**Customer visit: online garden brand, robotic mower**

The buyer sells only online, to owners of small gardens who won't bury a boundary wire. They want a wire-free robotic lawn mower, 30,000 a year.

**Work**
- Lawns up to 700 m², cut right through every two days, running 12 hours a day.
- 180 mm cutting width, a 60 W cutting motor, a 20 V system and one hour per charge.
- Cutting height set by hand without tools, at least from 25 to 55 mm.
- Slopes to 15°. These lawns have humps, roots and 20 mm edges, and the blades mustn't dig in.

**Limits**
- No more than 700 x 430 x 290 mm and 10.5 kg, so that it travels as one parcel.
- IP45: people will hose it down.
- IEC 60335-2-107. It must avoid toys and pets. It must also stop when it touches something, when it's lifted, and when anyone slaps the stop control with a gloved hand.

**Fits with**
- The buyer's own dock, which the mower enters nose first. Its two contacts stand 110 mm apart, about 145 mm above the ground, and charge at 2 A.
- Their satellite reference station, which sends position corrections.

**Returns**
Most returns of their last mower were cracked in the post, or came back for a worn battery or blades. Parcels get dropped on any side, and owners grab a mower wherever a hand fits. Owners must be able to change battery and blades with ordinary tools, without opening the electronics. Scuffed outer parts should be replaceable one by one.

**Our side**
We mould plastics, assemble and test. Our regular suppliers cover castings, sheet metal, turned, milled and headed parts, springs, rubber, extrusions, die-cut goods, circuit boards, motors and battery packs.

# The design

## What the lawn and the parcel ask

I size for the limit of 10.5 kg, or 103 N.

- **Climb:** 103 x sin 15° = 27 N, plus about 10 N of rolling drag in grass. On a wheel of 101 mm radius that is 37 x 0.101 / 2 = 1.9 N m per driven wheel.
- **Rough handling:** three times the weight on one wheel, or on the grip, is 310 N.
- **Collision:** at 0.42 m/s, ½ x 10.5 x 0.42² = 0.9 J.
- **Area:** 0.42 m/s x 0.18 m is 270 m² an hour. I count on 60% of that after overlap and turns. A cycle is one hour of mowing and at least two of charging, so 12 hours give about 650 m² a day.

## Big wheels in front, deck behind them

| Choice | Taken | Rejected, and why |
|---|---|---|
| Drive | Two driven 202 mm front wheels, two 70 mm rear casters | Four driven wheels: two more gearmotors (0.5 kg each) and wheels (0.6 kg each) bring it to about 11 kg. Casters in front: the dock contacts would lie about 480 mm ahead of the drive axle instead of 150, so a heading error of 1° would move them sideways by 8 mm instead of 3 |
| Deck | Floats on a parallelogram | Fixed: a 25 mm hump between the axles reaches blades set at 25 mm. Single 130 mm arm: 20 mm up or down tilts the disc 9°, which is 28 mm across its width |
| Sealing | A closed tub inside an open shell | Sealed shell: camera, dial, stop key, lid and trim screws all pierce it |
| Touch sensing | Sprung front bumper | Floating shell: it carries the camera, whose view would move |

The gearmotors lie end to end across the tub, which puts the tyres' inner faces 142 mm from the middle. The battery lies in the nose, so I expect about two thirds of the weight on the drive axle. The disc's centre is 148 mm behind that axle. Blade tips stay about 100 mm inside the flanks.

## Wheel drive

Each 76:1 gearmotor gives 2.5 N m rated at 40 rpm and 6 N m peak, against the 1.9 N m needed. A 3 mm cross pin passes the torque to a slot in the axle. At peak, 6 N m / 13 mm = 460 N on each end, or 65 MPa of shear.

The wheel's middle overhangs the outer bearing by 20.5 mm. With 310 N there, the 12 mm axle sees 310 x 20.5 / 170 = 37 MPa and the outer bearing about 580 N. Even trebled by the circlip's groove, the stress stays below 303's yield of 190 MPa, and a 6901 has a static rating of about 1,400 N. The inboard bearing is a 6802, with a larger bore, because the axle steps down outward and each ring is then pressed only over its own seat.

A steel insert takes the axle's flats, and the wheel nut clamps steel on steel, so creep in the plastic can't loosen it.

## Cutting without digging in

A sealed 60 W motor turns the disc directly at 3,000 rpm. Three blades swing on shoulder screws and fold back from a root. Each weighs 2.5 g with its centre at 72 mm, so 0.0025 x 314² x 0.072 = 18 N holds it out.

The guard's skids reach 5 mm below the blades, with 40° ramps in front, 6 mm high in the middle and 25 mm at the sides, so a gentle hump lifts the deck first. Two springs carry part of the deck's weight. They stay weaker than that weight, so the deck always comes back down.

## Less than one turn of the dial

The dial turns 280° on a screw of 29 mm lead, which lifts a nut by 22.6 mm. The nut acts 73 mm along the 130 mm link: 22.6 x 130 / 73 = 40 mm at the blades, from 20 to 60 mm. A sprung ball holds nine settings, 5 mm apart. The link's yoke only rests on the nut, so the deck can rise from any setting to a stop at 65 mm.

## Seeing, touching, lifting, stopping

- A camera under the hood looks ahead. The satellite antenna stands high, under plastic.
- The bumper slides 6 mm. Its springs absorb about 0.13 J; a boss and ribs pass the rest of the blow to the carrier and tub.
- Lifted, each caster drops 8 mm and takes a magnet from its sensor.
- The stop key is 112 mm wide and has a magnet toward each end. The motor relay can close only while both are sensed at rest, so a broken wire stops the mower too.

## Materials and processes at 30,000 a year

This volume pays for moulds, and they let one piece carry bosses, ribs and seats.

| Pieces | Material | Process, and what it asks |
|---|---|---|
| Shell, spine, bumpers, fenders, panels, hood trims, camera bezel, wheel covers, stop key | ASA, for sunlight | Injection moulding; walls 2.2 to 2.8 mm, cored bosses; slides for the trims' slots in the spine, for the panels' screw holes in the shell, and for the screw holes in rear bumper, trims and camera bezel |
| Lid, camera window | PC | Moulded in polished halves |
| Tub, wheel hubs | PP-GF30 | Moulded; slides for the motor pads |
| Inner cover | PC-ABS | Moulded |
| Motor mounts, forks, links, bracket, cup and cap, carrier, hatch | PA6-GF30 | Moulded; bearing seats then bored in line |
| Disc; guard | PBT-GF30; PP | Moulded |
| Tyres | TPE | Moulded over the hub |
| Dial, keypad tray, sensor cases | ABS | Moulded |
| Height screw; nut and yoke | Acetal; PA6 | Moulded; less than one turn of thread, so no unscrewing core |
| Axles; disc hub | Stainless 303; aluminium 6061 | Turned, then milled or drilled |
| Pins, stems, blade screws | Stainless 304 | Headed; clip grooves then turned |
| Wheel inserts | Steel C10C, zinc plated | Headed |
| Blades; dock contacts | Stainless 420; phosphor bronze | Stamped; blades hardened and ground |
| Gaskets | Foam | Die cut |

Motors, the 20 V 4 Ah pack, camera, computer, receiver, antenna, bearings, seals and connectors are bought.

## Keeping water out while the leads get through

A 3 mm foam gasket is squeezed to 2 mm between tub and inner cover by 14 screws. The blade motor has its own cup with O-rings, and its lead has slack for the deck's whole travel. Keypad, dock contacts, camera and bump sensor plug into four sealed M12 sockets on the cover. The leads of the first three have loops, which let the shell be held above the chassis while they are plugged in.

## Building and mending it

Casters, wheel drives and deck go into the tub first. Boards, inner cover, dial and front bumper follow. The shell, with its trim already on, is lowered over the dial and held by six screws from below. Rear bumper, wheels, battery and disc come last.

The owner reaches the battery through an underside hatch with four screws. Each blade has one hex-socket screw. Fenders, side panels, hood trims and camera bezel are screwed on from inside the shell, so replacing one means taking off the rear bumper and lifting the shell off. Each trim has a tab that reaches through the spine's side to one screw; the bezel has two ears with a screw each.

## Check against the brief

| Target | Verdict |
|---|---|
| 700 x 430 x 290 mm; 10.5 kg | Met: 620 x 390 x 260 mm; 9.2 kg |
| 180 mm cut, 60 W, 20 V | Met: the blades' corners sweep 2 x √(89.5² + 9²) = 180 mm; motor and pack are bought to 60 W and 20 V |
| Height 25 to 55 mm by hand | Met: 20 to 60 mm |
| 700 m² in two days | About 1,300 m² by calculation, or 1,030 m² if a charge lasts only 43 minutes; to be tested |
| One hour per charge | Missed at continuous full load: the motors draw 5.2 A and the electronics about 0.4 A, and 4 Ah / 5.6 A = 43 minutes. An hour needs a mean below 4 A; to be tested. On level ground the wheels give 10 N x 0.42 m/s = 4 W, for which I count 0.5 A with losses; that and the electronics leave the blade motor 3.1 A of its full 3.2 A. If the test still falls short, the pack must get ten 3 Ah cells. Charging then grows by half too, so the area stays, but above 100 Wh the parcel falls under stricter transport rules |
| 15° slope | Torque met: 1.9 of 2.5 N m. Grip isn't shown, and is to be tested: 37 N on at most 69 N x cos 15° = 67 N needs a coefficient of 0.55 or more, which wet grass may not give. If the wheels slip, they must get more load or other lugs before release |
| Humps, roots and 20 mm edges | Missed from a standstill with both casters against a 20 mm edge: a 35 mm radius needs 2.1 times its load, so 34 x 2.1 = 72 N, and the driven wheels carry only 69 N. One caster at a time needs as much, for it then bears the whole 34 N while the other hangs as if lifted. The control backs off from such an edge and takes it square, with a run: 0.9 J at full speed, and the motors' push, against 34 N x 0.02 m = 0.7 J to raise the tail. The knock eats part of that, so the run, humps and roots are to be tested; if the run isn't enough, the casters must get a larger radius |
| Stops when touched, lifted or slapped | Touch: to be tested on the front bumper; missed at the flanks, the tail and the shell above the bumper. Touch-sensing strips there must stop the mower; they share the 40 mm of width and 80 mm of length that are left with the parcel's padding, and must keep clear of the dock contacts. Lift: missed when the nose alone is raised, which leaves the casters down; otherwise to be tested. The drive wheels need lift sensors too, which must feel the missing load, since mounts screwed and sealed to the tub can't let a wheel drop. How clearly it shows on rough ground has to be checked; a tilt sensor alone would have to let 15° pass. Slap: to be tested |
| IP45, IEC 60335-2-107, obstacle avoidance, reference station, parcel drops and rough grabs | To be tested. The model can receive corrections only by Wi-Fi or Bluetooth, so the buyer must say how the station sends them |
| Dock contacts | Met: 110 mm apart, at that height. Their circuit is laid out for 2 A behind a 3 A fuse; charging on the buyer's dock is to be tested |
| Battery and blades changed by the owner | Met, but the battery's lead passes a 16 mm hole into the tub, so the hatch must be screwed down again to keep the electronics dry |
| Outer parts replaced singly | Met: bumpers, fenders, panels, hood trims and camera bezel are all screwed on. With glue, a scuffed trim or bezel would cost the whole spine. Only the window is glued, into the bezel, to keep hose water off the lens, and is replaced with it |

Weak spots:
- Climbing shifts load from the driven wheels to the casters, so wet grass may set the limit before torque does. I don't accept that below 15°; it stays open.
- Only the front bumper senses touch; the flanks and tail don't. I accept that in the model only, not on a lawn.
- At the 60 mm setting the deck has just 5 mm left to float.

The model below has neither the touch-sensing strips nor the drive wheels' lift sensors yet, and I won't release it for moulds without them. Larger cells, if the test asks for them, can follow, but before the first delivery.

design.py (build123d, millimetres) builds the pieces and their assembly, and ends with product, the parts list, where each made piece names the folder of its shop programs. Its other words: bodies: what moves as one, the first standing still; joins: how the copies of a body hold; joints: a tree, each at 0 in the pose drawn; after: joints that move first; holds_by: the pair that keeps a setting, or hand, or load; lifted: off the floor for this move; flexible: thin and springy; stops: copies that meet at the end of a range; loops: pins that close a linkage; couples: gears, screws, belts and cables; followers: pushed along until they touch; rolls: how it runs on the floor; springs: their two ends; cables: drawn only; order: each copy with the way it comes from, and how far; show: about six seconds of the product at work; along: threaded on before the wire is fixed; yearly: how many are made in a year; spec: the ratings, loads, sizes and flows of such a product; drives: what moves each axis. Part 1 of 4:

FILE: design.py
"""Wire-free robotic lawn mower: two driven front wheels, two casters, a floating 180 mm deck.

x runs from the drive axle to the tail, y to the mower's right, z up from the lawn.
Outlines are lists of corners (u, v, radius). Rows give sizes at stations along x.
"""

import math
from functools import cache

from build123d import *


WALL = 2.8  # shell, spine and bumpers
TRIM_WALL = 2.5  # fenders, panels, covers
SEAM = 0.3
SEAT = 3  # plastic under a screw's head
COVE, RIB_COVE, SEAT_COVE = 1.5, 0.8, 0.6  # radii where two walls meet, at the roots of ribs and bosses, and beside a piece that seats
GRIP = 0.055  # of a pin in a moulded hole, before its knurl raises it by 0.3
PILOT = {4.2: 3.3, 3.5: 2.8, 2.9: 2.3, 2.2: 1.75}  # thread-forming screws, by size
CLEAR = {4.2: 4.8, 3.5: 4.0, 2.9: 3.4}
BOSS = {4.2: 8.4, 3.5: 7.0, 2.9: 6.0, 2.2: 4.8}

# Shell
CREASE_Z, SHELL_DRAFT = 127, 2.5
SHELL_PLAN = [(-189, 0, 380), (-174, 79, 10), (-157, 120, 300), (-117, 185, 9), (-50, 169.3, 100), (386, 159, 24), (422, 0, 560)]
DECK = ((-215, 94), (-181, 124.5), (-150, 149), (-120, 169), (-86, 187), (-50, 204), (0, 223), (70, 240), (140, 247), (213, 248.5), (300, 242), (378, 229), (440, 214))
DECK_DROP = 5  # the deck falls by this much to y = 160
BROW, BROW_LEAN = [(-207, 0, 5), (-157, 120, 300), (-95, 221, 5), (500, 221, 5)], 24
RIDGE = ((-215, 78), (-150, 79), (-85, 83), (0, 89), (70, 92), (160, 93))  # where the deck falls to the fender's bed
RAMP = ((128, 99), (101.5, 160))  # upper edge of the bed's rear ramp
ARCH_R, NOSE_Z, SKIRT_Z, SKIRT_TOP, TAIL_Z = 108, 100, 53, 104, 78
ARCH_WINDOW, SHUT_OFF = (-76, -1.5, 175), 5  # under the fender, the bed ends blunt at these x, from this z up; the lean of edges at which a mould shuts
SKIRT = (111.5, 170, 140, 190)
FIELD = ((141, 95, -1), (161, 88, 7), (205, 99, 7), (250, 104, 7))  # recessed field in the rear wall: z, half width, depth
GRIP_NOTCH = [(0, 50, 0), (92, 50, 0), (72, 116, 6), (0, 116, 0)]
CONTACT_Y, CONTACT_T, CONTACT_FOOT_Z = 55, 1.5, 122
CONTACT_EDGE = [(-160, 126.5, 0), (-160, 144, 2), (-153, 152, 3), (-134, 153, 2), (-134, 126.5, 0)]
CONTACT_SCREW = (-147, 14)  # x, and y from the blade
RAIN_AT, RAIN_PITCH, RAIN_Z = (213, 104), 10, 242

# Fenders and side panels
FENDER_TOP = ((-215, 96), (-157, 141), (-127, 161), (-90, 182), (-35, 208), (18, 225), (62, 235.5), (102, 243), (160, 250))
FENDER_PLAN = [(-160, 91.3, 2), (-129, 143, 150), (-92, 180, 30), (-25, 194, 400), (60, 193, 12), (107, 101.8, 7), (-20, 98.6, 2000)]
FENDER_DEPTH, FENDER_GAP = 7.5, 0.8
FENDER_SCREWS = [(-108, 122), (-20, 116), (58, 140)]
PANEL_FOOT = [(56, 233, 24), (99, 150, 300), (134, 56, 42), (320, 55, 48), (352, 140, 300), (377, 220, 18), (215, 241, 900)]
PANEL_RIM = [(80, 222, 20), (107, 150, 300), (139, 60, 38), (312, 60, 45), (340, 140, 300), (365, 211, 13), (220, 227, 900)]
PANEL_FIELD = [(93, 216, 14), (118, 150, 300), (148, 70, 30), (302, 69, 40), (327, 140, 300), (351, 205, 10), (222, 222, 900)]
PANEL_FACE = ((20, 189), (150, 195), (280, 191), (400, 180))  # half width at z = 90
PANEL_LEAN = 13  # the face falls back by this much to z = 220
PANEL_SCREWS = [(125, 150), (120, 208), (325, 196), (172, 88), (290, 98)]  # x, z

# Spine, camera, lid and stop key
SPINE_TOP = ((-110, 219.5), (-60, 230), (0, 240), (70, 251), (153, 257), (253, 253), (320, 245), (400, 232))
SPINE_HALF = ((-110, 61), (-50, 63), (70, 62), (250, 58), (400, 55))
SPINE_FOOT = ((-110, 77), (-50, 80), (10, 82), (80, 82), (233, 75), (400, 63))
SPINE_SEAM = [(-116, 0, 0), (-115, 63, 6), (-96, 77.5, 15), (45, 85, 1500), (233, 76, 1500), (377, 64, 14), (394, 0, 190)]
HOOD_FRONT = [(-102, 0, 0), (-101, 61, 5), (-85, 88, 0), (420, 88, 0), (420, 0, 0)]
APRON_Y = 70
SPINE_GATE = (46, 83.1)  # a tab under the rim takes the gate, below the shell's edge
SPINE_SCREWS = [(-55, 71), (110, 69), (335, 54)]
TRIM = [(-94, 219.5, 2), (-85, 189, 2), (-50, 205, 2), (-69, 225, 3)]
BEZEL_SCREW, TRIM_SCREW = (-76, 35, 214.5), (-71, 55, 212)  # x, y, and the height at which ear or tab meets the hood's boss
TRIM_TAB = (10, 2)  # width and thickness
WINDOW = [(0, 194.5, 0), (19, 194.5, 2), (26, 191, 2), (49, 191, 4), (49, 213, 4), (0, 213, 0)]
WINDOW_X, LENS_Z, CAMERA_X = -91, 203, -83
KEY_X, KEY_SIZE, KEY_TOP, KEY_FLOOR, KEY_TRAVEL = 42.5, (40, 112), 258, 229, 5
KEY_POST_Y, KEY_SPRING_Z, KEY_MAGNET_Y, KEY_MAGNET_Z, KEY_SKIRT_Z = 46, 245, 26, 234.5, 237
KEY_DRAINS, BIG_MAGNET = [(KEY_X + s * 12, 51) for s in (-1, 1)], (8, 4)
WELL, WELL_FLOOR = (66, 243, 52), 229  # control well under the lid: front, rear, half width
LID_HALF, LID_T, HINGE, LID_OPEN = 55.5, 2.2, (253, 249.5), 100
LID_PIN_D, LID_RIB_Y, LID_RIB_T = 4.6, 47.9, 4
KEYPAD_X, KEYPAD_SIZE = 114, (64, 86)
KEYPAD_BOARD, KEYS = (36, 152, -33, 33), [(128, y) for y in (-27, -9, 9, 27)]
KEYPAD_BOARD_Z, KEYPAD_SCREWS = 217.6, [(x, s * y) for x, y in ((60, 22), (145, 11)) for s in (-1, 1)]
TRAY, TRAY_FLOOR, TRAY_RIM, TRAY_OUTLET_Z, RAIN_OUTLET_Y = (24.5, 160, -35.5, 35.5), 208.5, 5, 214.7, 24  # the keypad board's sealed room

# Bumpers
BUMPER_PLAN = [(-201, 0, 420), (-187, 79, 30), (-166, 127, 250), (-127, 190, 12), (-90, 193, 0), (-90, 0, 0)]
BUMPER_FACE = [(0, 59, 0), (88, 59, 30), (122, 50, 30), (215, 50, 0), (215, 98, 0), (0, 98, 0)]
BUMPER_END, BUMPER_TRAVEL, BUMPER_POST = -110, 6, (62, 80)  # the posts' y and z
CARRIER_X, GUIDE_X, BUMPER_SPRING_X = -137, -153, -174  # carrier's face, guides' mouths, springs' seats
BUMPER_STOPS_Y, CARRIER_HALF = (118, 128), 134  # a blow on a corner ends on these ribs, 7 short of the tyre
TAIL_PLAN = [(280, 0, 0), (280, 182, 0), (403, 178, 32), (433, 0, 500)]
TAIL_BANDS = ((46, 0), (68, 0), (75, 5), (108, 6), (117, 2.5), (175, 5))  # z, set back by
TAIL_TOP = [(0, 20, 0), (215, 20, 0), (215, 141, 0), (123, 126, 60), (76, 120, 6), (55, 93.5, 6), (0, 93.5, 0)]
TAIL_RISE, TAIL_BOTTOM, SHELF_FLAT = 0.35, 53, 400
TAIL_SCREWS = [(x, y) for x in (322, 346) for y in (-46, 46)]
GRIP_FRONT, GRIP_HALF, GRIP_TOP = 363, (53, 66), 114  # the grip's recess: half widths at its floor and top
TAIL_RIBS_Y, TAIL_RIB_DEPTH = (38, 53), 16

# Drive wheels: w runs outward from the tyre's inner face
WHEEL_Z, TYRE_Y, TYRE_W, TYRE_R, RIM_R, LUGS = 101, 142, 43, 91.5, 86, 24
WEB_W, HUB_W, COVER_R, COVER_W, HOLLOW_W, CAP_D = 29, 15, 82.5, 45, 41, 50
COVER_HOLLOW = [(0, 46, 170), (68, 26, 13), (68, -26, 13), (0, -46, 170), (-68, -26, 13), (-68, 26, 13)]
COVER_SCREWS = [(u, v) for u in (-30, 30) for v in (-56, 56)]
CAP_BORE, CAP_COLLAR, CAP_CATCH_W = 44, 1.6, 33  # the cover's collar for the cap: its bore, wall and end
CAP_HOOKS_X, CAP_HOOK_WIDTH, CAP_HOOK_DEPTH = 11, 6, 0.5
WHEEL_POSE = 10

# Wheel drive: sizes along the axle from the mower's middle
MOTOR_FACE, PAD_Y, MOUNT_END, SPIGOT_D = 96, 108, 154, 56
INNER_BEARING, BEARING = (15, 24, 5), (12, 24, 6)  # 6802-2RS and 6901-2RS
BEARINGS_Y, SEAT_GRIP, SHAFT_GRIP, SEAL_TRACK_D = (117, 140), 0.07, 0.01, 11.92  # the track is 12 h11, so that the bearing passes it freely
LIP_SEAL_D, LIP_SEAL_Y, CIRCLIP_GROOVE = 25, 149, (146.2, 1.1, 11.5)  # DIN 471 12 x 1: place, width, diameter
AXLE_Y, COLLAR_D, AXLE_FLATS, SHAFT_D = (99, 183), 20, 9, 8
DRIVE_PIN, DRIVE_PIN_Y, DRIVE_SLOT = (3, 18), 102.5, (3.05, 6)  # through the gearmotor's shaft; the slot's width and depth
PIN_RIDGE = 0.04  # by which the drive pin's grooved middle stays over its hole once it is pressed in
INSERT_HEX, INSERT_FLANGE, INSERT_FLOOR, M8_HOLE = 18, (25, 2), 3, 8.4  # the steel heart of the wheel
MOUNT_SCREWS = [(u, v) for u in (-31, 31) for v in (-24, 24)]
GEARMOTOR_SCREWS = [(u, v) for u in (-15.5, 15.5) for v in (-15.5, 15.5)]

# Chassis
TUB_WALL, TUB_DRAFT, RIM_Z, FRONT_FLOOR, REAR_FLOOR, STEP_X = 3.2, 1.2, 142, 58, 95, (40, 48)
TUB_PLAN = [(-110, -98, 35), (362, -98, 25), (362, 98, 25), (-110, 98, 35)]
FLANGE, GASKET_T = 13, 2  # the gaskets are 3 thick, squeezed to this
GASKET_EDGES, LIP = (-3, 1.6), 1.4  # set in from the tub's outline; a lip stands on each side of the gasket
DOWELS, DOWEL_D, DOWEL_ROOM = [(110, -106.5), (220, 106.5)], 4, 0.6
DOWEL_SLOT = 2  # the cover's slots are this much longer than wide, for what the two mouldings shrink apart
COVER_SCREW_SPOTS = [(-118.5, 25), (-55, 106.5), (55, 106.5), (165, 106.5), (275, 106.5), (336, 106.5), (370.5, 45)]
COVER_Z, COVER_TOP = RIM_Z + GASKET_T, 200
COVER_SIDE = [(-140, 100, 0), (400, 100, 0), (400, 160, 0), (305, COVER_TOP, 20), (8, COVER_TOP, 20), (-140, 145, 0)]
SHELL_POSTS = [(-80, 121, 158), (135, 124, 226), (250, 124, 226)]
BAY, BAY_ROOF, HATCH_SCREWS = (-96, -25, -50, 50), 100.4, [(x, y) for x in (-85, -36) for y in (-62, 62)]
HATCH_RIB_DEPTH, HATCH_RIB_END, HATCH_RAMP_Y = 9, 4.5, (49, 56)  # deep against the gasket's push, and low beside the screws for the driver
CARRIER_SCREWS = [(x, y) for x in (-86, -60) for y in (-79, 79)]
DECK_WELL, WELL_ROOF, LEDGE = (78, 308, -66, 66), 180, (108, 28, 146)  # the ledge in the well's corner: x, y, z
BOARD, BOARD_Z, BOARD_SCREWS = (-88, 66, -76, 76), 130, [(-80, -42), (-80, 42), (58, -68), (58, 68), (-32, -42), (-32, 42), (58, 0)]
COMPUTER_X, COMPUTER_Z, COMPUTER_SCREWS = 42, 188, [(x, y) for x in (20, 64) for y in (-39, 39)]
RECEIVER_X, RECEIVER_Z, RECEIVER_SCREWS = 334, 108, [(x, y) for x in (321, 347) for y in (-24, 24)]
ANTENNA_X, ANTENNA_SCREWS = 274, [(274, -29), (274, 29)]
GROMMETS = {"antenna": (262, 80), "left lift": (286, -80), "right lift": (286, 80)}
PORTS, PORT_D, PLUG_OUTLET = {"keypad": (52, -65), "contacts": (84, -78), "camera": (52, 65), "bumper": (84, 78)}, 12, (20, 19)  # sealed M12 sockets; the angled plug's reach and height
CHIMNEY = (20.3, 23.4, 192.3)  # round the height screw: neck, socket and shoulder of a radial O-ring 20 x 2
GROMMET_D, VENT_AT, DECK_GROMMET, CUP_GROMMET_Z, BAY_OUTLET = 9, (120, 0), (92, 47), 134.5, (-56, 0)
HALL_PITCH, HALL_SIZE, BUMP_HALL, LIFT_HALL_Z = 30, (18, 14), (-124, 69), 162
HALL_WALL, HALL_LEDGE, HALL_HEIGHT = 1.5, 2.5, 9  # the case in which each Hall board is potted

# Casters
CASTER_AT, CASTER_R, CASTER_W, TRAIL, CASTER_DROP = (312, 115), 35, 38, 20, 8
FORK_Z, TOWER_Z, STEM_D, STEM_TOP, CASTER_PIN_D = 73, 89, 7.8, 154, 6  # the stem keeps 0.19 of play in the pressed bushes

# Floating deck, drawn at 40 mm of cut; the dial sets 20 to 60
CUT_Z, FLOAT, DISC_X, DISC_R, BLADE_R = 40, 25, 148, 78, 66
BLADE, BLADE_REACH = (35, 18, 0.6), 23.5
LINK_X, LINK_Z, LINK_Y, PIN_D, PIN_Y = 278, (88, 128), (40, 48), 5, (30.5, 56)
CUP_Z, CUP_R, MOTOR_Z, GUARD_R = (71.5, 146), 31, 75, 96
GUARD_RIM_Z, SKID_Z, SKIDS_Y, SKID_RAMP, SKID_TIP_X = 46, CUT_Z - 5, (24, 52, 78), 40, 46
DISC_TOP, HUB_TOP, HUB_FLOOR, HUB_PCD, MOTOR_PCD, CAP_PCD = 55, 66, 56, 26, 38, 74
BRACKET_SCREWS, GUIDE_Y = [(x, y) for x in (195, 296) for y in (-35, 35)], 25

# Height setting
DIAL_X, DIAL_D, DIAL_Z, DIAL_TURN, DETENTS = 205, 60, (207, 243), 280, 9
STOP_SPAN = 32  # of the block on the cover; the dial's lug takes the rest of the turn
SCREW_Z, SCREW_R, SCREW_LEAD, THREAD_Z, JOURNAL_D = (98, 222), 15, 29, 116, 13
NUT_Z, YOKE_TOP, DETENT_R, DETENT_FLOOR = (109.5, 122.5), 133.5, 28.5, 189


# ---------------------------------------------------------------- drawing aids

ALONG_X, LEFTWARD = Plane.YZ, Plane.XZ  # (u, v, w) = (y, z, x) and (x, z, -y)
CUT, KEEP = Mode.SUBTRACT, Mode.INTERSECT
BOTH, INSIDE, OUTSIDE = (-1, 1), -1, 1


def tan(degrees):
    return math.tan(math.radians(degrees))


def polar(radius, degrees):
    return radius * math.cos(math.radians(degrees)), radius * math.sin(math.radians(degrees))


def pairs(spots):
    """Each spot on the left and on the right."""
    return [(x, side * y) for x, y in spots for side in BOTH]


def whole(half, axis=1):
    """An outline from its half; that coordinate changes its sign. Sharp corners on the middle line fall away."""
    other = [tuple(-v if k == axis else v for k, v in enumerate(c)) for c in half[::-1] if c[axis]]
    return [c for c in half if c[axis] or c[2]] + other


def oblong(u0, u1, v0, v1, radius=0.0):
    return [(u0, v0, radius), (u1, v0, radius), (u1, v1, radius), (u0, v1, radius)]


def centred(u, v, length, width, radius=0.0):
    return oblong(u - length / 2, u + length / 2, v - width / 2, v + width / 2, radius)


def outline(corners, inset=0.0, w=0.0):
    """A closed wire of lines and arcs at height w, set in by inset."""
    spots = [Vector(c[0], c[1], w) for c in corners]
    hand = math.copysign(1, sum(a.cross(b).Z for a, b in zip(spots, spots[1:] + spots[:1])))
    ends = []
    for k, spot in enumerate(spots):
        come, go = (spot - spots[k - 1]).normalized(), (spots[(k + 1) % len(spots)] - spot).normalized()
        turn = math.atan2(come.cross(go).Z, come.dot(go))
        left = Vector(-come.Y - go.Y, come.X + go.X).normalized()
        tip = spot + left * (hand * inset / math.cos(turn / 2))
        radius = max(corners[k][2] - hand * math.copysign(1, turn) * inset, 0.3) if corners[k][2] else 0
        reach = radius * abs(math.tan(turn / 2))
        ends.append((tip - come * reach, tip + left * math.copysign(radius / math.cos(turn / 2) - radius, turn), tip + go * reach, radius))
    edges = []
    for k, (start, middle, end, radius) in enumerate(ends):
        if radius:
            edges.append(Edge.make_three_point_arc(start, middle, end))
        edges.append(Edge.make_line(end, ends[(k + 1) % len(ends)][0]))
    return Wire(edges)


def stack(corners, levels, at=Plane.XY):
    """A solid through one outline at levels (w, inset)."""
    return Solid.make_loft([at * outline(corners, inset, w) for w, inset in levels], ruled=True)


def pad(corners, root, tip, draft=1.0, inset=0.0, at=Plane.XY):
    """An outline drawn from its root to its tip, narrowing by the draft."""
    if not draft:
        return Solid.extrude(at * Face(outline(corners, inset, root)), at.z_dir * (tip - root))
    return stack(corners, [(root, inset), (tip, inset + abs(tip - root) * tan(draft))], at)


def block(x0, x1, y0, y1, z0, z1):
    return Solid.make_box(abs(x1 - x0), abs(y1 - y0), abs(z1 - z0), Plane((min(x0, x1), min(y0, y1), min(z0, z1))))


def turned(profile, spot=(0, 0), at=Plane.XY):
    """A profile of (radius, w) or (radius, w, corner radius), revolved about w through the spot."""
    section = Plane.XZ * Face(outline([(*p, 0)[:3] for p in profile]))
    return at * Pos(*spot) * Solid.revolve(section, 360, Axis.Z)


def peg(d, root, tip, spot=(0, 0), draft=0.7, at=Plane.XY):
    """A boss, or the pin that forms a hole: d across at its tip, wider toward its root."""
    return turned([(0, root), (d / 2 + abs(tip - root) * tan(draft), root), (d / 2, tip), (0, tip)], spot, at)


def rod(d, w0, w1, spot=(0, 0), at=Plane.XY):
    return peg(d, w0, w1, spot, 0, at)


def pilot(size, mouth, depth, spot=(0, 0), at=Plane.XY):
    """The blind hole for a thread-forming screw, with its lead-in; depth is signed."""
    r, way = PILOT[size] / 2, math.copysign(1, depth)
    return turned([(0, mouth - way), (r + 0.5, mouth - way), (r + 0.5, mouth), (r + 0.05, mouth + way * 0.6), (r + 0.05 - abs(depth) * tan(0.65), mouth + depth), (0, mouth + depth)], spot, at)


def boss(size, mouth, length, spot, at=Plane.XY):
    """A hollow boss for a thread-forming screw, drawn from its mouth on through the wall that it stands on."""
    return one(peg(BOSS[size], mouth + length, mouth, spot, at=at) - pilot(size, mouth, length * 1.02, spot, at))


@cache
def curve(rows):
    return Edge.make_spline([(x, v) for x, v in rows], parameters=[x for x, _ in rows]).geom_adaptor()


def level(rows, x, below=0.0):
    """The rows' size at x, or that of the parallel curve so far below."""
    slope = curve(rows).DN(x, 1).Y()
    return curve(rows).Value(x).Y() - below * math.hypot(1, slope)


def stations(first, last, count):
    return [first + (last - first) * k / (count - 1) for k in range(count)]


@cache
def under(rows, below=0.0, drop=0.0):
    """All that lies under a surface that follows the rows along x and falls by drop to y = 160."""
    xs, sections = stations(rows[0][0], rows[-1][0], 14), []
    for y in (-240, 0, 240):
        top = [Vector(x, y, level(rows, x, below) - drop * (y / 160) ** 2) for x in xs]
        sides = Wire.make_polygon([top[-1], (xs[-1], y, 0), (xs[0], y, 0), top[0]], close=False)
        sections.append(Wire([Edge.make_spline(top, parameters=xs), *sides.edges()]))
    return Solid.make_loft(sections)


def one(shape):
    return shape.solids()[0] if len(shape.solids()) == 1 else Compound(shape.solids())


def softened(shape, face, radius):
    """The shape with a radius all round that face."""
    return one(shape).fillet(radius, face.outer_wire().edges())


def corners_of(shape, kind):
    """The edges at which two faces meet in a sharp corner of that kind."""
    sides = {}
    for face in shape.faces():
        for edge in face.edges():
            sides.setdefault(edge, []).append((face.normal_at(edge @ 0.5), edge % 0.5))
    return [edge for edge, ((first, way), *others) in sides.items() if others and kind * first.cross(others[0][0]).dot(way) > 0.5]


def round_corners(radius, where=lambda spot: True):
    """In a part that is being built: a radius in those inside corners whose middle lies there."""
    fillet([edge for edge in corners_of(solid(), INSIDE) if where(edge @ 0.5)], radius)


def eased(room, radius, where):
    """The room inside a moulding, with a radius on those of its edges: they are the moulding's inside corners."""
    return one(room).fillet(radius, [edge for edge in corners_of(one(room), OUTSIDE) if where(edge)])


def flipped(shape):
    return shape.mirror(Plane.XZ)


def deck_z(x, y=0.0, below=0.0):
    return level(DECK, x, below) - DECK_DROP * (y / 160) ** 2


# ---------------------------------------------------------------- shell

WALL_ROOT, WALL_END = SHELL_PLAN[4], SHELL_PLAN[5]
WALL_SLOPE = (WALL_ROOT[1] - WALL_END[1]) / (WALL_END[0] - WALL_ROOT[0])


def flank(x, z, side, inset=0.0):
    """A plane on the shell's flat side wall, looking outward."""
    y = WALL_ROOT[1] - WALL_SLOPE * (x - WALL_ROOT[0]) - tan(SHELL_DRAFT) * (z - CREASE_Z) - inset * math.hypot(1, WALL_SLOPE)
    return Plane((x, side * y, z), x_dir=(1, -side * WALL_SLOPE, 0), z_dir=(WALL_SLOPE, side, tan(SHELL_DRAFT) * math.hypot(1, WALL_SLOPE)))


@cache
def shell_walls(w):
    return stack(whole(SHELL_PLAN), [(z, w + (z - CREASE_Z) * tan(SHELL_DRAFT)) for z in (20, 270)])


def fender_bed(w):
    """The hollow in the deck in which the right fender lies."""
    sections = []
    for x in stations(-205, 150, 12):
        y, high, low = level(RIDGE, x) - w * 0.5, deck_z(x, 85, w), level(FENDER_TOP, x, FENDER_DEPTH + FENDER_GAP + w)
        sections.append(ALONG_X * outline([(y - 3, high + 3, 0), (y + high - low, low, 0), (230, low, 0), (230, high + 40, 0), (y - 3, high + 40, 0)], w=x))
    (x0, y0), (x1, y1) = RAMP
    back = Vector(y1 - y0, x0 - x1).normalized()
    ramp = Plane((x0, y0, deck_z(x0, y0)), z_dir=back * 0.5 - Vector(0, 0, 0.87))
    return one(Solid.make_loft(sections).split(ramp.offset(w), Keep.BOTTOM))


def contact_pocket(w, y):
    floor = Plane((-149, y, 137.5), x_dir=(37, 0, 15), z_dir=(-15, 0, 37))
    mouth = Plane((-149, y, 153), x_dir=(4, 0, 3), z_dir=(-3, 0, 4))
    low = floor * outline([(-24, -5, 3), (20, -7, 4), (20, 7, 4), (-24, 5, 3)], -w, -w)
    high = mouth * outline([(-36, -9.5, 4), (31, -16, 3), (31, 16, 3), (-36, 9.5, 4)], -w, 0)
    return Solid.make_loft([low, high], ruled=True)


def contact_holder(y):
    tops = [Plane((-148, y, z), x_dir=(37, 0, 15), z_dir=(-15, 0, 37)) for z in (136.5, 141.5)]
    return Solid.make_loft([top * outline(centred(0, 0, 37, 8, 3.8), inset) for top, inset in zip(tops, (0, 0.6))], ruled=True)


def rear_field(w):
    sections, (x0, y0, _), (x1, _, radius) = [], SHELL_PLAN[5], SHELL_PLAN[6]
    apex = x1 - radius * (math.hypot(1, (x1 - x0) / y0) - 1)
    for z, half, depth in FIELD:
        x, half = apex - (z - CREASE_Z) * tan(SHELL_DRAFT) - depth - w, half + w
        end = x - half**2 / (2 * radius)
        sides = Wire.make_polygon([(end, half, z - w / 3), (end + 30, half + 25, z - w / 3), (end + 30, -half - 25, z - w / 3), (end, -half, z - w / 3)], close=False)
        sections.append(Wire([Edge.make_three_point_arc((end, -half, z - w / 3), (x, 0, z - w / 3), (end, half, z - w / 3)), *sides.edges()]))
    return Solid.make_loft(sections, ruled=True)


def rain_dimple(w):
    return stack(centred(*RAIN_AT, 20, 10, 4.9), [(RAIN_Z - w, -w * 0.5), (RAIN_Z + 7, -6 - w * 1.4)])


def skirt(w):
    """The guard behind the right wheel, under the side panel's lower corner."""
    return one(pad(oblong(*SKIRT, 3.4), 20, SKIRT_TOP - w, 1.5, w - 0.6) - pad(PANEL_FOOT, -200, -130, 0, -1 - w, LEFTWARD))


@cache
def shell_skin(w):
    """The shell as one solid, w under its outer surface."""
    body = one(shell_walls(w) & under(DECK, w, DECK_DROP))
    body = softened(body, max(body.faces(), key=lambda f: f.center().Z + f.area / 100), 4 - w)
    lean = [(z, w / math.cos(math.radians(BROW_LEAN)) + (z - CREASE_Z) * tan(BROW_LEAN)) for z in (110, 215)]
    brow = block(-260, -60, -230, 230, 112, 213) - stack(whole(BROW), lean)
    bed, guard = fender_bed(w), skirt(w)
    body = body.cut(brow).cut(bed, flipped(bed), rear_field(w), rain_dimple(w), *(contact_pocket(w, s * CONTACT_Y) for s in BOTH))
    return one(body.fuse(guard, flipped(guard)))


@cache
def shell_hem():
    """What lies under the shell's lower edge: wheel arches, skirts and the notch over the grip."""
    x, z = polar(ARCH_R, 3)
    sides = Wire.make_polygon([(x, WHEEL_Z + z), (x + 3, SKIRT_Z), (x + 3, 0), (-x - 5, 0), (-x, WHEEL_Z + z)], close=False)
    arch = Face(Wire([*sides.edges(), Edge.make_three_point_arc((-x, WHEEL_Z + z), (0, WHEEL_Z + ARCH_R), (x, WHEEL_Z + z))]))
    window = pad(oblong(*ARCH_WINDOW[:2], -320, -100), ARCH_WINDOW[2], WHEEL_Z + ARCH_R + 5, SHUT_OFF)
    inboard = Plane((0, 5 - TYRE_Y, WHEEL_Z + ARCH_R), z_dir=(0, -1, -tan(SHUT_OFF)))
    left = one(one(Solid.extrude(LEFTWARD.offset(TYRE_Y - 30) * arch, (0, -195, 0)) + window).split(inboard, Keep.TOP))
    edge = [(-300, NOSE_Z), (0, NOSE_Z), (0, SKIRT_Z), (183, SKIRT_Z), (200, 62), (235, 62), (250, TAIL_Z), (520, TAIL_Z), (520, -60), (-300, -60)]
    return one(pad([(*p, 0) for p in edge], -300, 300, 0, at=LEFTWARD).fuse(left, flipped(left), pad(whole(GRIP_NOTCH, 0), 380, 520, 0, at=ALONG_X)))


@cache
def spine_opening():
    toes = block(-130, -85, -90, 90, 130, 280).cut(pad(whole(HOOD_FRONT), 120, 290, 0, -0.7), block(-140, 0, -APRON_Y - SEAM, APRON_Y + SEAM, 120, 290))
    return one(pad(whole(SPINE_SEAM), 140, 275, 0, -SEAM) - toes)


def fender_seat(x):
    return round(level(FENDER_TOP, x)) - 15


def spine_seat(x, y):
    return round(deck_z(x, y)) - 9


def spine_tab(x, y):
    """The outline of the tab that reaches from the shell's opening to a boss of the spine."""
    return oblong(x - 7, x + 7, *sorted((y - math.copysign(7, y), math.copysign(level(SPINE_FOOT, x) + 3.5, y))), 2)


def spine_tabs():
    """Their sides lean, for the mould shuts along them."""
    return [pad(spine_tab(x, y), spine_seat(x, y) - SEAT, deck_z(x, y) + 10, -SHUT_OFF) for x, y in pairs(SPINE_SCREWS)]


def contact_screws():
    return [(CONTACT_SCREW[0], s * CONTACT_Y + CONTACT_SCREW[1]) for s in BOTH]


def rain_pins():
    return [(RAIN_AT[0] + s * RAIN_PITCH / 2, RAIN_AT[1]) for s in BOTH]


def panel_holes(side):
    return [rod(4.6, -side * 150, -side * 260, spot, LEFTWARD) for spot in PANEL_SCREWS]


@cache
def make_shell():
    inside = [boss(4.2, z, 30, (x, s * y)) for x, y, z in SHELL_POSTS for s in BOTH]
    inside += [peg(14, fender_seat(x) + 15, fender_seat(x) - SEAT, (x, y), 2) for x, y in pairs(FENDER_SCREWS)]
    inside += spine_tabs()
    inside += [boss(2.9, CONTACT_FOOT_Z + CONTACT_T, 34, spot) for spot in contact_screws()]
    tabs = [pad(spine_tab(x, y), spine_seat(x, y) - 10, spine_seat(x, y), 0, -2) for x, y in pairs(SPINE_SCREWS)]
    at_contacts = lambda spot: spot.X < -120 and abs(abs(spot.Y) - CONTACT_Y) < 18
    room = eased(shell_skin(WALL), 1.2, lambda edge: at_contacts(edge @ 0.5) or (edge @ 0.5).Z > 115 and edge.length > (20 if (edge @ 0.5).X < RAMP[0][0] else 100))
    posts = pairs(FENDER_SCREWS + [post[:2] for post in SHELL_POSTS])
    with BuildPart() as shell:
        add(shell_skin(0))
        add(room.cut(*inside), mode=CUT)
        add(shell_hem(), mode=CUT)
        add(spine_opening().cut(*tabs), mode=CUT)
        add([contact_holder(s * CONTACT_Y) for s in BOTH])
        round_corners(RIB_COVE, lambda spot: any(3 < math.dist((spot.X, spot.Y), post) < 9 for post in posts) or spot.Z < SKIRT_TOP + 1 and spot.X > 100 and 166 < abs(spot.Y) < 170)
        round_corners(RIB_COVE, lambda spot: any(math.dist(spot, (x, y, spine_seat(x, y))) < 14.5 and abs(spot.Z - spine_seat(x, y)) < 0.01 for x, y in pairs(SPINE_SCREWS)))
        add([pad(centred(-147, s * CONTACT_Y, 26.6, CONTACT_T + 0.4), 120, 160, 0) for s in BOTH], mode=CUT)
        add([peg(9, fender_seat(x) + 18, fender_seat(x), (x, y), 2) for x, y in pairs(FENDER_SCREWS)], mode=CUT)
        add([rod(CLEAR[3.5], fender_seat(x) - 5, fender_seat(x) + 1, (x, y)) for x, y in pairs(FENDER_SCREWS)]
            + [rod(CLEAR[3.5], spine_seat(x, y) - 5, spine_seat(x, y) + 1, (x, y)) for x, y in pairs(SPINE_SCREWS)]
            + [rod(3.2, RAIN_Z - 6, RAIN_Z + 1, spot) for spot in rain_pins()]
            + panel_holes(-1) + panel_holes(1), mode=CUT)
    return shell.part


# ---------------------------------------------------------------- fenders and side panels


@cache
def fender_skin(w):
    body = one(pad([(x, y, max(r, w + 1.5)) for x, y, r in FENDER_PLAN], 110, 260, 0.8, w - 1) & under(FENDER_TOP, w))
    return softened(body, max(body.faces(), key=lambda f: f.center().Z), 1.2 if w else 1.8)


@cache
def make_right_fender():
    bosses = [boss(3.5, fender_seat(x), 22, (x, y)) for x, y in FENDER_SCREWS]
    with BuildPart() as fender:
        add(fender_skin(0))
        add([fender_skin(TRIM_WALL), under(FENDER_TOP, FENDER_DEPTH)], mode=CUT)
        add([one(post & under(FENDER_TOP, TRIM_WALL / 2)) for post in bosses])
    return fender.part


def make_left_fender():
    with BuildPart() as fender:
        add(mirror(make_right_fender(), Plane.XZ, mode=Mode.PRIVATE))
    return fender.part


@cache
def panel_face(w):
    """All that lies inboard of the left panel's crowned face."""
    xs, sections = stations(20, 400, 6), []
    for z in (20, 140, 260):
        face = [Vector(x, w - level(PANEL_FACE, x) + PANEL_LEAN * ((z - 90) / 130) ** 2, z) for x in xs]
        sides = Wire.make_polygon([face[-1], (xs[-1], -120, z), (xs[0], -120, z), face[0]], close=False)
        sections.append(Wire([Edge.make_spline(face, parameters=xs), *sides.edges()]))
    return Solid.make_loft(sections)


def panel_plane(out):
    """A plane with x and z as its axes, so far outside the shell's left wall."""
    wall = flank(0, 0, -1)
    return Plane(wall.origin + Vector(0, -out, 0), x_dir=wall.x_dir, z_dir=wall.z_dir)


def panel_scoop(w):
    sections = []
    for x, shift, rise in ((70, 0, 0), (370, 5, 5)):
        y, z = shift + w, rise - w / 4
        ledge, deep, top = (x, y - 195, z + 146), (x, y - 179, z + 170), (x, y - 180, z + 232)
        sides = Wire.make_polygon([top, (x, -215, top[2]), (x, -215, ledge[2]), ledge, deep], close=False)
        sections.append(Wire([Edge.make_three_point_arc(deep, (x, y - 176.5, z + 198), top), *sides.edges()]))
    return Solid.make_loft(sections, ruled=True)


@cache
def panel_skin(w):
    between = [tuple(a + (b - a) * k for a, b in zip(foot, rim)) for k in (0.35,) for foot, rim in zip(PANEL_FOOT, PANEL_RIM)]
    outer = [tuple(a + (b - a) * 1.5 for a, b in zip(foot, rim)) for foot, rim in zip(PANEL_FOOT, PANEL_RIM)]
    body = Solid.make_loft([panel_plane(out) * outline(corners, w * k) for corners, out, k in ((PANEL_FOOT, -2, 1), (between, 12, 1.15), (outer, 30, 1.4))])
    body = one(body & panel_face(w))
    body = softened(body, min(body.faces(), key=lambda f: f.center().Y - f.area / 100), 3.5 - w)
    field = Solid.make_loft([panel_plane(out) * outline(PANEL_FIELD, inset - w * 1.2) for out, inset in ((4, 8), (32, -3))], ruled=True)
    recess = one(field - (panel_face(3.5 + w) - panel_scoop(w)))
    crease = [edge for edge in corners_of(recess, OUTSIDE) if panel_plane(31).to_local_coords(edge @ 0.5).Z < 0]
    body = one(body - (recess if w else recess.fillet(TRIM_WALL / 2, crease)))
    frame = next(f for f in body.faces() if f.inner_wires())
    return body if w else body.fillet(2.5, frame.inner_wires()[0].edges())


@cache
def make_left_panel():
    bosses = [boss(3.5, -flank(x, z, -1).origin.Y - 0.2, 32, (x, z), LEFTWARD) for x, z in PANEL_SCREWS]
    with BuildPart() as panel:
        add(panel_skin(0))
        add(panel_skin(TRIM_WALL).cut(*bosses), mode=CUT)
        split(bisect_by=panel_plane(0.02), keep=Keep.TOP)
        round_corners(TRIM_WALL / 2, lambda spot: all(math.dist((spot.X, spot.Z), screw) > 5 for screw in PANEL_SCREWS))
        round_corners(RIB_COVE)
    return panel.part


def make_right_panel():
    with BuildPart() as panel:
        add(mirror(make_left_panel(), Plane.XZ, mode=Mode.PRIVATE))
    return panel.part


# ---------------------------------------------------------------- spine, camera, lid and stop key


@cache
def spine_body(w):
    sections = []
    for x in stations(-110, 400, 14):
        half, foot = level(SPINE_HALF, x), level(SPINE_FOOT, x)
        top, base = level(SPINE_TOP, x, w) + w, deck_z(x, foot) + 0.3
        out = Vector(foot - half, base - top).normalized() * 12
        corners = [(0, 120, 0), (foot + out.X, 120, 0), (foot + out.X, base + out.Y, 0), (half, top, 4), (0, top + 4, 700 / 2)]
        sections.append(ALONG_X * outline(whole(corners, 0), w, x))
    return Solid.make_loft(sections)


def spine_tail(w):
    """What the spine's rounded tail slopes away from."""
    corners = [(300, 0, 0), (300, 110, 0), (372, 110, 0), *[(x, y, r) for x, y, r in SPINE_SEAM[-1:]]]
    corners[2] = (SPINE_SEAM[-1][0] + (SPINE_SEAM[-2][0] - SPINE_SEAM[-1][0]) * 110 / SPINE_SEAM[-2][1], 110, 0)
    keep = stack(whole(corners), [(z, w * 1.4 + (z - deck_z(385)) * 0.9) for z in (210, 250)])
    return block(350, 420, -80, 80, 212, 248) - keep


def key_pocket(w):
    pocket = pad(centred(KEY_X, 0, *KEY_SIZE, 4), KEY_FLOOR - w, 270, -1, -0.6 - w)
    return pocket if w else softened(pocket, pocket.faces().sort_by(Axis.Z)[0], SEAT_COVE)


def control_well(w):
    well = pad(oblong(WELL[0], WELL[1], -WELL[2], WELL[2], 6), WELL_FLOOR - w, 270, -2, 1.2 - w)
    return well if w else softened(well, well.faces().sort_by(Axis.Z)[0], COVE)


def lid_bed(w):
    return one(pad(oblong(WELL[0] - 8, HINGE[0], -LID_HALF, LID_HALF), 235, 270, -1, -0.3 - w) - spine_body(LID_T + 0.4 + w))


def hinge_trough(w):
    trough = pad(oblong(HINGE[0] - 6.3, HINGE[0] + 7.7, -LID_HALF, LID_HALF, 1), HINGE[1] - 5 - w, 270, -1, -0.9 - w)
    return trough if w else softened(trough, trough.faces().sort_by(Axis.Z)[0], COVE)


def rib_slots():
    """The lid's ribs lie in these, and the trough drains through them."""
    return [pad(centred(HINGE[0] - 6.5, s * LID_RIB_Y, 28.6, LID_RIB_T + 1.8), HINGE[1] - 8, 270, -3) for s in BOTH]


def tail_notches():
    return [pad(centred(HINGE[0] + 10, s * LID_RIB_Y, 6, LID_RIB_T + 1.6), HINGE[1] + 0.9, HINGE[1] - 15, -3) for s in BOTH]


@cache
def spine_skin(w):
    return one(spine_body(w).cut(spine_tail(w)).cut(lid_bed(w)).cut(key_pocket(w)).cut(control_well(w)).cut(hinge_trough(w)))


def key_posts():
    return [(KEY_X, s * KEY_POST_Y) for s in BOTH]


def key_magnets():
    """One toward each end, so that a press anywhere on the key is sensed, through the closed floor."""
    return [(KEY_X, s * KEY_MAGNET_Y) for s in BOTH]


def key_drains():
    """Rain leaves the key's pocket at its four corners, beside the keypad's tray."""
    return [pad(centred(*spot, 6, 10, 2), KEY_FLOOR - 5, KEY_FLOOR + 1, 0) for spot in pairs(KEY_DRAINS)]


def bar_screws():
    return [(HINGE[0], s * 25) for s in BOTH]


def trim_slots():
    """The trims' tabs reach through these to their screws."""
    (x, _, z), (width, t) = TRIM_SCREW, TRIM_TAB
    return [block(x - width / 2 - 0.3, x + width / 2 + 0.3, s * 63, s * 85, z - t - 0.3, z + 0.3) for s in BOTH]


def dial_ticks():
    """Nine ticks, one for each 5 mm of cutting height."""
    return [Pos(DIAL_X, 0) * Rot(0, 0, 180 + a) * block(33.5, 36, -0.6, 0.6, WELL_FLOOR - 0.5, WELL_FLOOR + 1) for a in stations(-DIAL_TURN / 2, DIAL_TURN / 2, 9)]


@cache
def make_spine():
    bosses = [boss(3.5, spine_seat(x, y), 36, (x, y)) for x, y in pairs(SPINE_SCREWS)]
    bosses += [peg(BOSS[2.9], WELL_FLOOR, KEYPAD_BOARD_Z + 1.6, spot) for spot in KEYPAD_SCREWS]
    bosses += [boss(2.9, z, 20, spot) for x, y, z in (BEZEL_SCREW, TRIM_SCREW) for spot in pairs([(x, y)])]
    tab = pad(centred(SPINE_GATE[0], SPINE_GATE[1] - 1.4, 11, 2.8, 1), deck_z(*SPINE_GATE), deck_z(*SPINE_GATE) - 7, 1)
    hollow = eased(spine_skin(WALL), 0.9, lambda edge: edge.length > 25 and 10 < (edge @ 0.5).X < 270 and abs((edge @ 0.5).Y) < 62 and (edge @ 0.5).Z > 240)
    room = hollow + (under(DECK, WALL + 0.5, DECK_DROP) - pad(oblong(10, 270, -66, 66), 200, 270, 0))
    with BuildPart() as spine:
        add(spine_skin(0))
        add(room.cut(*bosses, tab), mode=CUT)
        add(pad(whole(SPINE_SEAM), 140, 275, 0), mode=KEEP)
        add(pad(whole(HOOD_FRONT), 170, 275, 0.6, -0.4), mode=KEEP)
        round_corners(SEAT_COVE, lambda spot: WELL[0] + 20 < spot.X < WELL[1] - 20 and LID_HALF < abs(spot.Y) < LID_HALF + 1)
        round_corners(RIB_COVE, lambda spot: any(2.5 < math.dist((spot.X, spot.Y), screw) < 5 for screw in pairs(SPINE_SCREWS) + KEYPAD_SCREWS))
        add([pad(centred(HINGE[0], s * 41, 4.6, 6), HINGE[1] - 5.5, HINGE[1] - LID_PIN_D / 2 - 0.1, 2) for s in BOTH])
        add(rib_slots() + tail_notches() + key_drains() + trim_slots(), mode=CUT)
        add([pilot(2.9, KEYPAD_BOARD_Z + 1.6, 8.6, spot) for spot in KEYPAD_SCREWS]
            + [rod(7.4, KEY_FLOOR - 5, KEY_FLOOR + 1, spot) for spot in key_posts()]
            + [rod(CLEAR[2.9], HINGE[1] - 10, HINGE[1], spot) for spot in bar_screws()]
            + [rod(15, WELL_FLOOR - 5, WELL_FLOOR + 1, spot) for spot in KEYS]
            + [pad(centred(DISPLAY_X, 0, 16, 44, 2), WELL_FLOOR - 5, WELL_FLOOR + 1, 0), rod(DIAL_D + 3, WELL_FLOOR - 5, WELL_FLOOR + 1, (DIAL_X, 0))]
            + dial_ticks(), mode=CUT)
    return spine.part


def bezel_front(w):
    """The bezel's face leans back under the hood."""
    corners = whole([(-101, 0, 0), (-100, 57, 4), (-82, 86, 0), (-60, 86, 0), (-60, 0, 0)])
    return Solid.make_loft([Pos(lean, 0) * outline(corners, w, z) for z, lean in ((165, 6.5), (230, -0.5))], ruled=True)


def window_recess(w):
    return pad(whole(WINDOW, 0), WINDOW_X + w, -110, -4, 0.4 - w, ALONG_X)


@cache
def bezel_skin(w):
    return one((spine_body(WALL + 0.1 + w) & bezel_front(w)) - window_recess(w))


def camera_screws():
    return [(s * 16, LENS_Z + 2) for s in BOTH]


@cache
def make_bezel():
    bosses = [peg(BOSS[2.2], WINDOW_X + 1, CAMERA_X, spot, at=ALONG_X) for spot in camera_screws()]
    apron = pad(whole(SPINE_SEAM), 140, 275, 0) & block(-130, -85.5, -APRON_Y, APRON_Y, 150, 200) & under(DECK, 0, DECK_DROP)
    with BuildPart() as bezel:
        add(bezel_skin(0))
        add(apron)
        add(bezel_skin(2.2).cut(*bosses), mode=CUT)
        add([under(DECK, WALL, DECK_DROP), block(-83, 0, -100, 100, 150, 250) - bosses], mode=CUT)
        add(pad(whole(WINDOW, 0), WINDOW_X, WINDOW_X + 0.6, 4, 0.4, ALONG_X) & pad(centred(0, WINDOW[-1][1], 6, 5.2, 1), WINDOW_X, WINDOW_X + 1, at=ALONG_X), mode=CUT)  # room for the window's gate
        x, _, z = BEZEL_SCREW
        add([pad([(WINDOW_X + 1, y - 6, 0), (x + 5, y - 4.5, 3), (x + 5, y + 4.5, 3), (WINDOW_X + 1, y + 6, 0)], z - SEAT, z, 0) for _, y in pairs([BEZEL_SCREW[:2]])])  # ears
        add([rod(CLEAR[2.9], z - SEAT - 1, z + 1, spot) for spot in pairs([BEZEL_SCREW[:2]])], mode=CUT)
        add([rod(12.6, WINDOW_X - 1, WINDOW_X + 4, (0, LENS_Z), ALONG_X)] + [pilot(2.2, CAMERA_X, -6, spot, ALONG_X) for spot in camera_screws()], mode=CUT)
    return bezel.part


def make_camera_window():
    with BuildPart() as window:
        with BuildSketch(ALONG_X.offset(WINDOW_X)):
            add(Face(outline(whole(WINDOW, 0), 0.6)))
        extrude(amount=-1.5)
        add(turned([(5, WINDOW_X - 1), (7, WINDOW_X - 1), (6.6, WINDOW_X - 2.6), (5.4, WINDOW_X - 2.6)], (0, LENS_Z), ALONG_X))
    return window.part


@cache
def make_left_trim():
    with BuildPart() as trim:
        add(pad(TRIM, 56, 90, 1, -0.3, LEFTWARD))
        add(spine_body(-2.4), mode=KEEP)
        add([spine_body(-0.17), block(-120, 0, -63, 0, 150, 250)], mode=CUT)
        (x, y, z), (width, t) = TRIM_SCREW, TRIM_TAB
        add(one(block(x - width / 2, x + width / 2, -90, 5 - y, z - t, z) & spine_body(-1.2)))
        add(rod(CLEAR[2.9], z - t - 1, z + 1, (x, -y)), mode=CUT)
    return trim.part


def make_right_trim():
    with BuildPart() as trim:
        add(mirror(make_left_trim(), Plane.XZ, mode=Mode.PRIVATE))
    return trim.part


def lid_plan():
    return whole([(WELL[0] + 12, 0, 0), (WELL[0] + 12, 20, 4), (WELL[0] - 1.5, 28, 3), (WELL[0] - 1.5, LID_HALF - 0.2, 2), (HINGE[0] - 6, LID_HALF - 0.2, 1), (HINGE[0] - 6, 0, 0)])


@cache
def lid_rib_plan(side):
    return pad(centred(HINGE[0] - 66.15, side * LID_RIB_Y, 168, LID_RIB_T), HINGE[1] + 10, HINGE[1] - 10, 0.7, -0.12)


@cache
def make_lid():
    """Each rib runs on past the pin as a tail, which meets the back of the well's wall when the lid is open."""
    x, z = HINGE
    rib = [(x - 135, z + 5, 0), (x - 134.8, z + 3.9, 0), (x - 4, z - 6.3, 20), (x + 17.6, z - 5.35, 1.8), (x + 17.6, z - 1.6, 1.8), (x + 9, z + 0.5, 6), (x + 2.5, z + 4, 5), (x - 7, z + 4.2, 0), (x - 70, z + 6.8, 0)]
    step = pad(whole([(50, 0, 0), (50, 70, 0), (143, 70, 0), (171, 29, 8), (171, 0, 0)]), 240, 264, 0)
    with BuildPart() as lid:
        add(pad(lid_plan(), 235, 270, 0))
        add(spine_body(0) + (spine_body(-1) & step), mode=KEEP)
        add(spine_body(LID_T + 0.4), mode=CUT)
        add([pad(rib, -60, 60, 0, at=LEFTWARD) & lid_rib_plan(side) for side in BOTH])
        add([rod(LID_PIN_D, side * 38, side * LID_RIB_Y, HINGE, LEFTWARD) for side in BOTH])
    return lid.part


def bar_pockets():
    x, z = HINGE
    return [pad(oblong(x - 2.8, x + 2.8, y0, y1), z - 6, z + LID_PIN_D / 2 + 0.15, 3.2) for y0, y1 in ((-47, -30), (-20, 20), (30, 47))]

def make_hinge_bar():
    x, z = HINGE
    with BuildPart() as bar:
        add(pad([(x - 5.1, z - 5, 0), (x + 5.1, z - 5, 0), (x + 4.9, z + 4.5, 3), (x - 4.9, z + 4.5, 3)], -45.5, 45.5, 0, at=LEFTWARD))
        add(pad(centred(x, 0, 20, 91), z - 5, z + 5), mode=KEEP)
        add(bar_pockets(), mode=CUT)
        add([pilot(2.9, z - 5, 7.6, spot) for spot in bar_screws()], mode=CUT)
    return bar.part


KEY_SLOPE = Plane((KEY_X, 0, KEY_TOP), x_dir=(8, 0, 1), z_dir=(-1, 0, 8))


def key_skin(w):
    body = one(pad(centred(KEY_X, 0, *KEY_SIZE, 4), KEY_SKIRT_Z - w, 270, 1, w).split(KEY_SLOPE.offset(-w), Keep.BOTTOM))
    return softened(body, body.faces().sort_by(Axis.Z)[-1], max(2.5 - w, 0.8))


def make_stop_key():
    """The magnets' bosses end its travel; the skirt stays off the floor, however the key rocks."""
    posts = [peg(6.4, 262, KEY_FLOOR - WALL, spot, 0.6) for spot in key_posts()]
    with BuildPart() as key:
        add(key_skin(0))
        add(key_skin(2.2), mode=CUT)
        add([one(p.split(KEY_SLOPE.offset(-1), Keep.BOTTOM)) for p in posts + [peg(BIG_MAGNET[0] + 3, 262, KEY_FLOOR + KEY_TRAVEL, spot) for spot in key_magnets()]])
        ribs = [pad(centred(x, y, 14, 1.4), 262, KEY_SPRING_Z, 0.6, -0.2) for x, y in key_posts()]
        add([one(rib.split(KEY_SLOPE.offset(-1), Keep.BOTTOM)) for rib in ribs])
        add([pilot(2.9, KEY_FLOOR - WALL, 26.5, spot) for spot in key_posts()], mode=CUT)
        add([hole for spot in key_magnets() for hole in (rod(BIG_MAGNET[0] + 0.2, KEY_FLOOR, KEY_MAGNET_Z + BIG_MAGNET[1], spot), peg(6.4, KEY_MAGNET_Z, KEY_TOP - 3, spot))], mode=CUT)
    return key.part


TRAY_TOP = WELL_FLOOR - WALL - GASKET_T


def tray_skin(w):
    """The keypad's tray as one solid, w outside its room."""
    body = pad(oblong(*TRAY, 3), TRAY_TOP, TRAY_FLOOR - w, 1, -w)
    return softened(body, body.faces().sort_by(Axis.Z)[0], 1 + w / 2)


def tray_outlets():
    return [rod(GROMMET_D, x - 6, x + 6, (y, TRAY_OUTLET_Z), ALONG_X) for x, y in ((TRAY[0], 0), (TRAY[1], RAIN_OUTLET_Y))]


def tray_hollows(w):
    return [peg(7.6 + 2 * w, TRAY_FLOOR - SEAT - 1, KEYPAD_BOARD_Z - SEAT + w, spot, 1) for spot in KEYPAD_SCREWS]


def make_keypad_tray():
    """It shuts the board in under the spine; its posts clamp the board, and set the gasket's squeeze."""
    with BuildPart() as tray:
        add(tray_skin(SEAT))
        add(pad(oblong(*TRAY, 3), TRAY_TOP - 2.5, TRAY_TOP, 0, -TRAY_RIM))
        add(tray_skin(0), mode=CUT)
        add([peg(11.6, TRAY_FLOOR - 1, KEYPAD_BOARD_Z - 1.2, spot, 1) for spot in KEYPAD_SCREWS] + [peg(7, KEYPAD_BOARD_Z - 2, KEYPAD_BOARD_Z, spot) for spot in KEYPAD_SCREWS])
        add(tray_hollows(0) + tray_outlets() + [rod(CLEAR[2.9], TRAY_FLOOR, TRAY_TOP, spot) for spot in KEYPAD_SCREWS], mode=CUT)
    return tray.part


def make_keypad_gasket():
    with BuildPart() as gasket:
        with BuildSketch():
            add(Face(outline(oblong(*TRAY, 3), -TRAY_RIM), [outline(oblong(*TRAY, 3))]))
        extrude(amount=3)
    return gasket.part


def make_keypad_film():
    with BuildPart() as film:
        with BuildSketch():
            RectangleRounded(KEYPAD_SIZE[0] - 8.6, KEYPAD_SIZE[1] - 8.6, 6)
        extrude(amount=0.15)
    return film.part


def make_keypad_frame():
    with BuildPart() as frame:
        with BuildSketch():
            RectangleRounded(*KEYPAD_SIZE, 10)
            RectangleRounded(KEYPAD_SIZE[0] - 8, KEYPAD_SIZE[1] - 8, 6, mode=CUT)
        extrude(amount=2.5)
        fillet(frame.faces().sort_by(Axis.Z)[-1].edges(), 1.2)
    return frame.part


def make_contact():
    """A blade that stands on edge in its pocket, with a foot for the screw and the lead's eyelet."""
    x0, x1, z, t = CONTACT_EDGE[0][0], CONTACT_EDGE[-1][0], CONTACT_FOOT_Z, CONTACT_T
    with BuildPart() as contact:
        with BuildSketch(LEFTWARD.offset(-t / 2)):
            add(Face(outline(CONTACT_EDGE)))
        extrude(amount=t)
        with BuildSketch(ALONG_X.offset(x0)):
            with Locations((2.5 * t, z + 3 * t)):
                Circle(3 * t)
                Circle(2 * t, mode=CUT)
                Rectangle(3 * t, 3 * t, align=Align.MAX, mode=KEEP)
        extrude(amount=x1 - x0)
        with BuildSketch(Plane.XY.offset(z)):
            add(Face(outline([(x0, 2.5 * t, 0), (x1, 2.5 * t, 0), (x1, 20, 3), (x0, 20, 3)])))
            with Locations(CONTACT_SCREW):
                Circle(CLEAR[2.9] / 2, mode=CUT)
        extrude(amount=t)
    return contact.part


# ---------------------------------------------------------------- bumpers

BUMPER_GROOVE = ((0, -195.5), (40, -193.3), (79, -186.3), (105, -175.6), (130, -163), (155, -148.3), (180, -132.5))  # y, x of the face


def bumper_groove(w):
    """The long recess in the front bumper's face, which is taller at the ends."""
    rows, sections = tuple((-y, x) for y, x in BUMPER_GROOVE[:0:-1]) + BUMPER_GROOVE, []
    for y in stations(-177, 177, 27):
        x, t = level(rows, y), min(max((abs(y) - 85) / 50, 0), 1)
        deep, low = math.hypot(1, curve(rows).DN(y, 1).Y()), 69 - 11.5 * t * t * (3 - 2 * t)
        corners = [(x - 3 * deep, low - 4 - w * 1.3, 0), (x + (2.5 + w) * deep, low + 3 - w * 0.4, 0), (x + (2.5 + w) * deep, 89 + w * 0.4, 0), (x - 3 * deep, 94.5 + w * 1.3, 0)]
        sections.append(LEFTWARD * outline(corners, w=-y * (1 + w / 178)))
    return one(Solid.make_loft(sections) & pad(oblong(-176, 176, 54.5, 94, 11), -100, -210, -0.7, 0.3 - w, ALONG_X))


def bumper_chin(w):
    """In the middle the lower edge slopes back, to press the grass down; the slope runs out where the bumper gets taller."""
    sections = []
    for y, x, z, high in ((-122, -166.5, 50, -2), (-88, -183, 58, 8), (-45, -192.7, 59, 7.5), (0, -195.5, 59, 7.5), (45, -192.7, 59, 7.5), (88, -183, 58, 8), (122, -166.5, 50, -2)):
        top = z + high + w * 1.3
        sections.append(LEFTWARD * outline([(x - 6, top + 5, 0), (x + 1.2 * (top - z + 4), z - 4, 0), (x - 6, z - 4, 0)], w=-y))
    return Solid.make_loft(sections, ruled=True)


def bumper_steps():
    """The shallow step at the lower corner of each end."""
    rows = ((BUMPER_END - 9, (190.1, 199, 50.6, 57.5)), (BUMPER_END + 1, (189.9, 200, 49.2, 58.3)))
    step = Solid.make_loft([ALONG_X * outline(oblong(*sizes), w=x) for x, sizes in rows], ruled=True)
    return [step, flipped(step)]


@cache
def bumper_skin(w):
    body = one(pad(whole(BUMPER_PLAN), 30, 120, 0, w) & pad(whole(BUMPER_FACE, 0), -200 - 10, BUMPER_END + w, -0.7, w, ALONG_X))
    face = [e for e in body.edges() if abs(e.tangent_at(0.5).Z) < 0.5 and e.center().X < BUMPER_END - 0.01]
    rim = [e for e in face if Face(outline(whole(BUMPER_PLAN), w, e.position_at(0.5).Z)).outer_wire().distance_to(e.position_at(0.5)) < 0.01]
    return one(body.fillet(4 - w, rim) - bumper_groove(w) - bumper_chin(w))


def bumper_back():
    """The bumper's upper and lower flange end just under the shell's nose, and 16 ahead of the tyres."""
    return pad(whole([(-180, 0, 300), (-164, 84, 100), (-119, 166, 10), (-117, 186.3, 1.5), (-80, 188.6, 0), (-80, 0, 0)]), 30, 120, 0)


def bumper_posts():
    return [(s * BUMPER_POST[0], BUMPER_POST[1]) for s in BOTH]


@cache
def make_front_bumper():
    posts = [peg(9, -195, CARRIER_X + SEAT, spot, 0.55, ALONG_X) for spot in bumper_posts()]
    posts += [peg(BIG_MAGNET[0] + 3, -195, CARRIER_X - BUMPER_TRAVEL, (0, BUMPER_POST[1]), 0.55, ALONG_X)]
    stops = [pad(centred(s * y, 74.2, 2.2, 46.4), -172, CARRIER_X - BUMPER_TRAVEL - 0.25, 0.6, at=ALONG_X) for y in BUMPER_STOPS_Y for s in BOTH]
    posts += [pad(centred(y, z, 19, 1.8), -195, BUMPER_SPRING_X, 0.6, at=ALONG_X) for y, z in bumper_posts()]
    with BuildPart() as bumper:
        add(bumper_skin(0))
        add(bumper_skin(WALL), mode=CUT)
        add([bumper_back(), *bumper_steps(), rod(4, -200, -184, (0, 64), ALONG_X)], mode=CUT)  # the hole drains the chin
        add([one(post & pad(whole(BUMPER_PLAN), 30, 120, 0, 4)) for post in posts])
        add([one(stop & (bumper_skin(WALL / 2) + bumper_back())) for stop in stops])
        add([hole for spot in bumper_posts() for hole in (rod(5, CARRIER_X + SEAT + 1, CARRIER_X + SEAT - 6, spot, ALONG_X), peg(3.8, CARRIER_X, -184.5, spot, 0.6, ALONG_X))], mode=CUT)
        add([rod(BIG_MAGNET[0] + 0.1, CARRIER_X, CARRIER_X - BUMPER_TRAVEL - BIG_MAGNET[1], (0, BUMPER_POST[1]), ALONG_X), peg(6.2, CARRIER_X, -189, (0, BUMPER_POST[1]), 0.6, ALONG_X)], mode=CUT)
    return bumper.part


def tail_top(w):
    """All that lies under the rear bumper's upper face, w below it."""
    return Solid.make_loft([ALONG_X * outline([(y, z + (422 - x) * TAIL_RISE * (z > 50), r) for y, z, r in whole(TAIL_TOP, 0)], w, x) for x in (270, 440)], ruled=True)
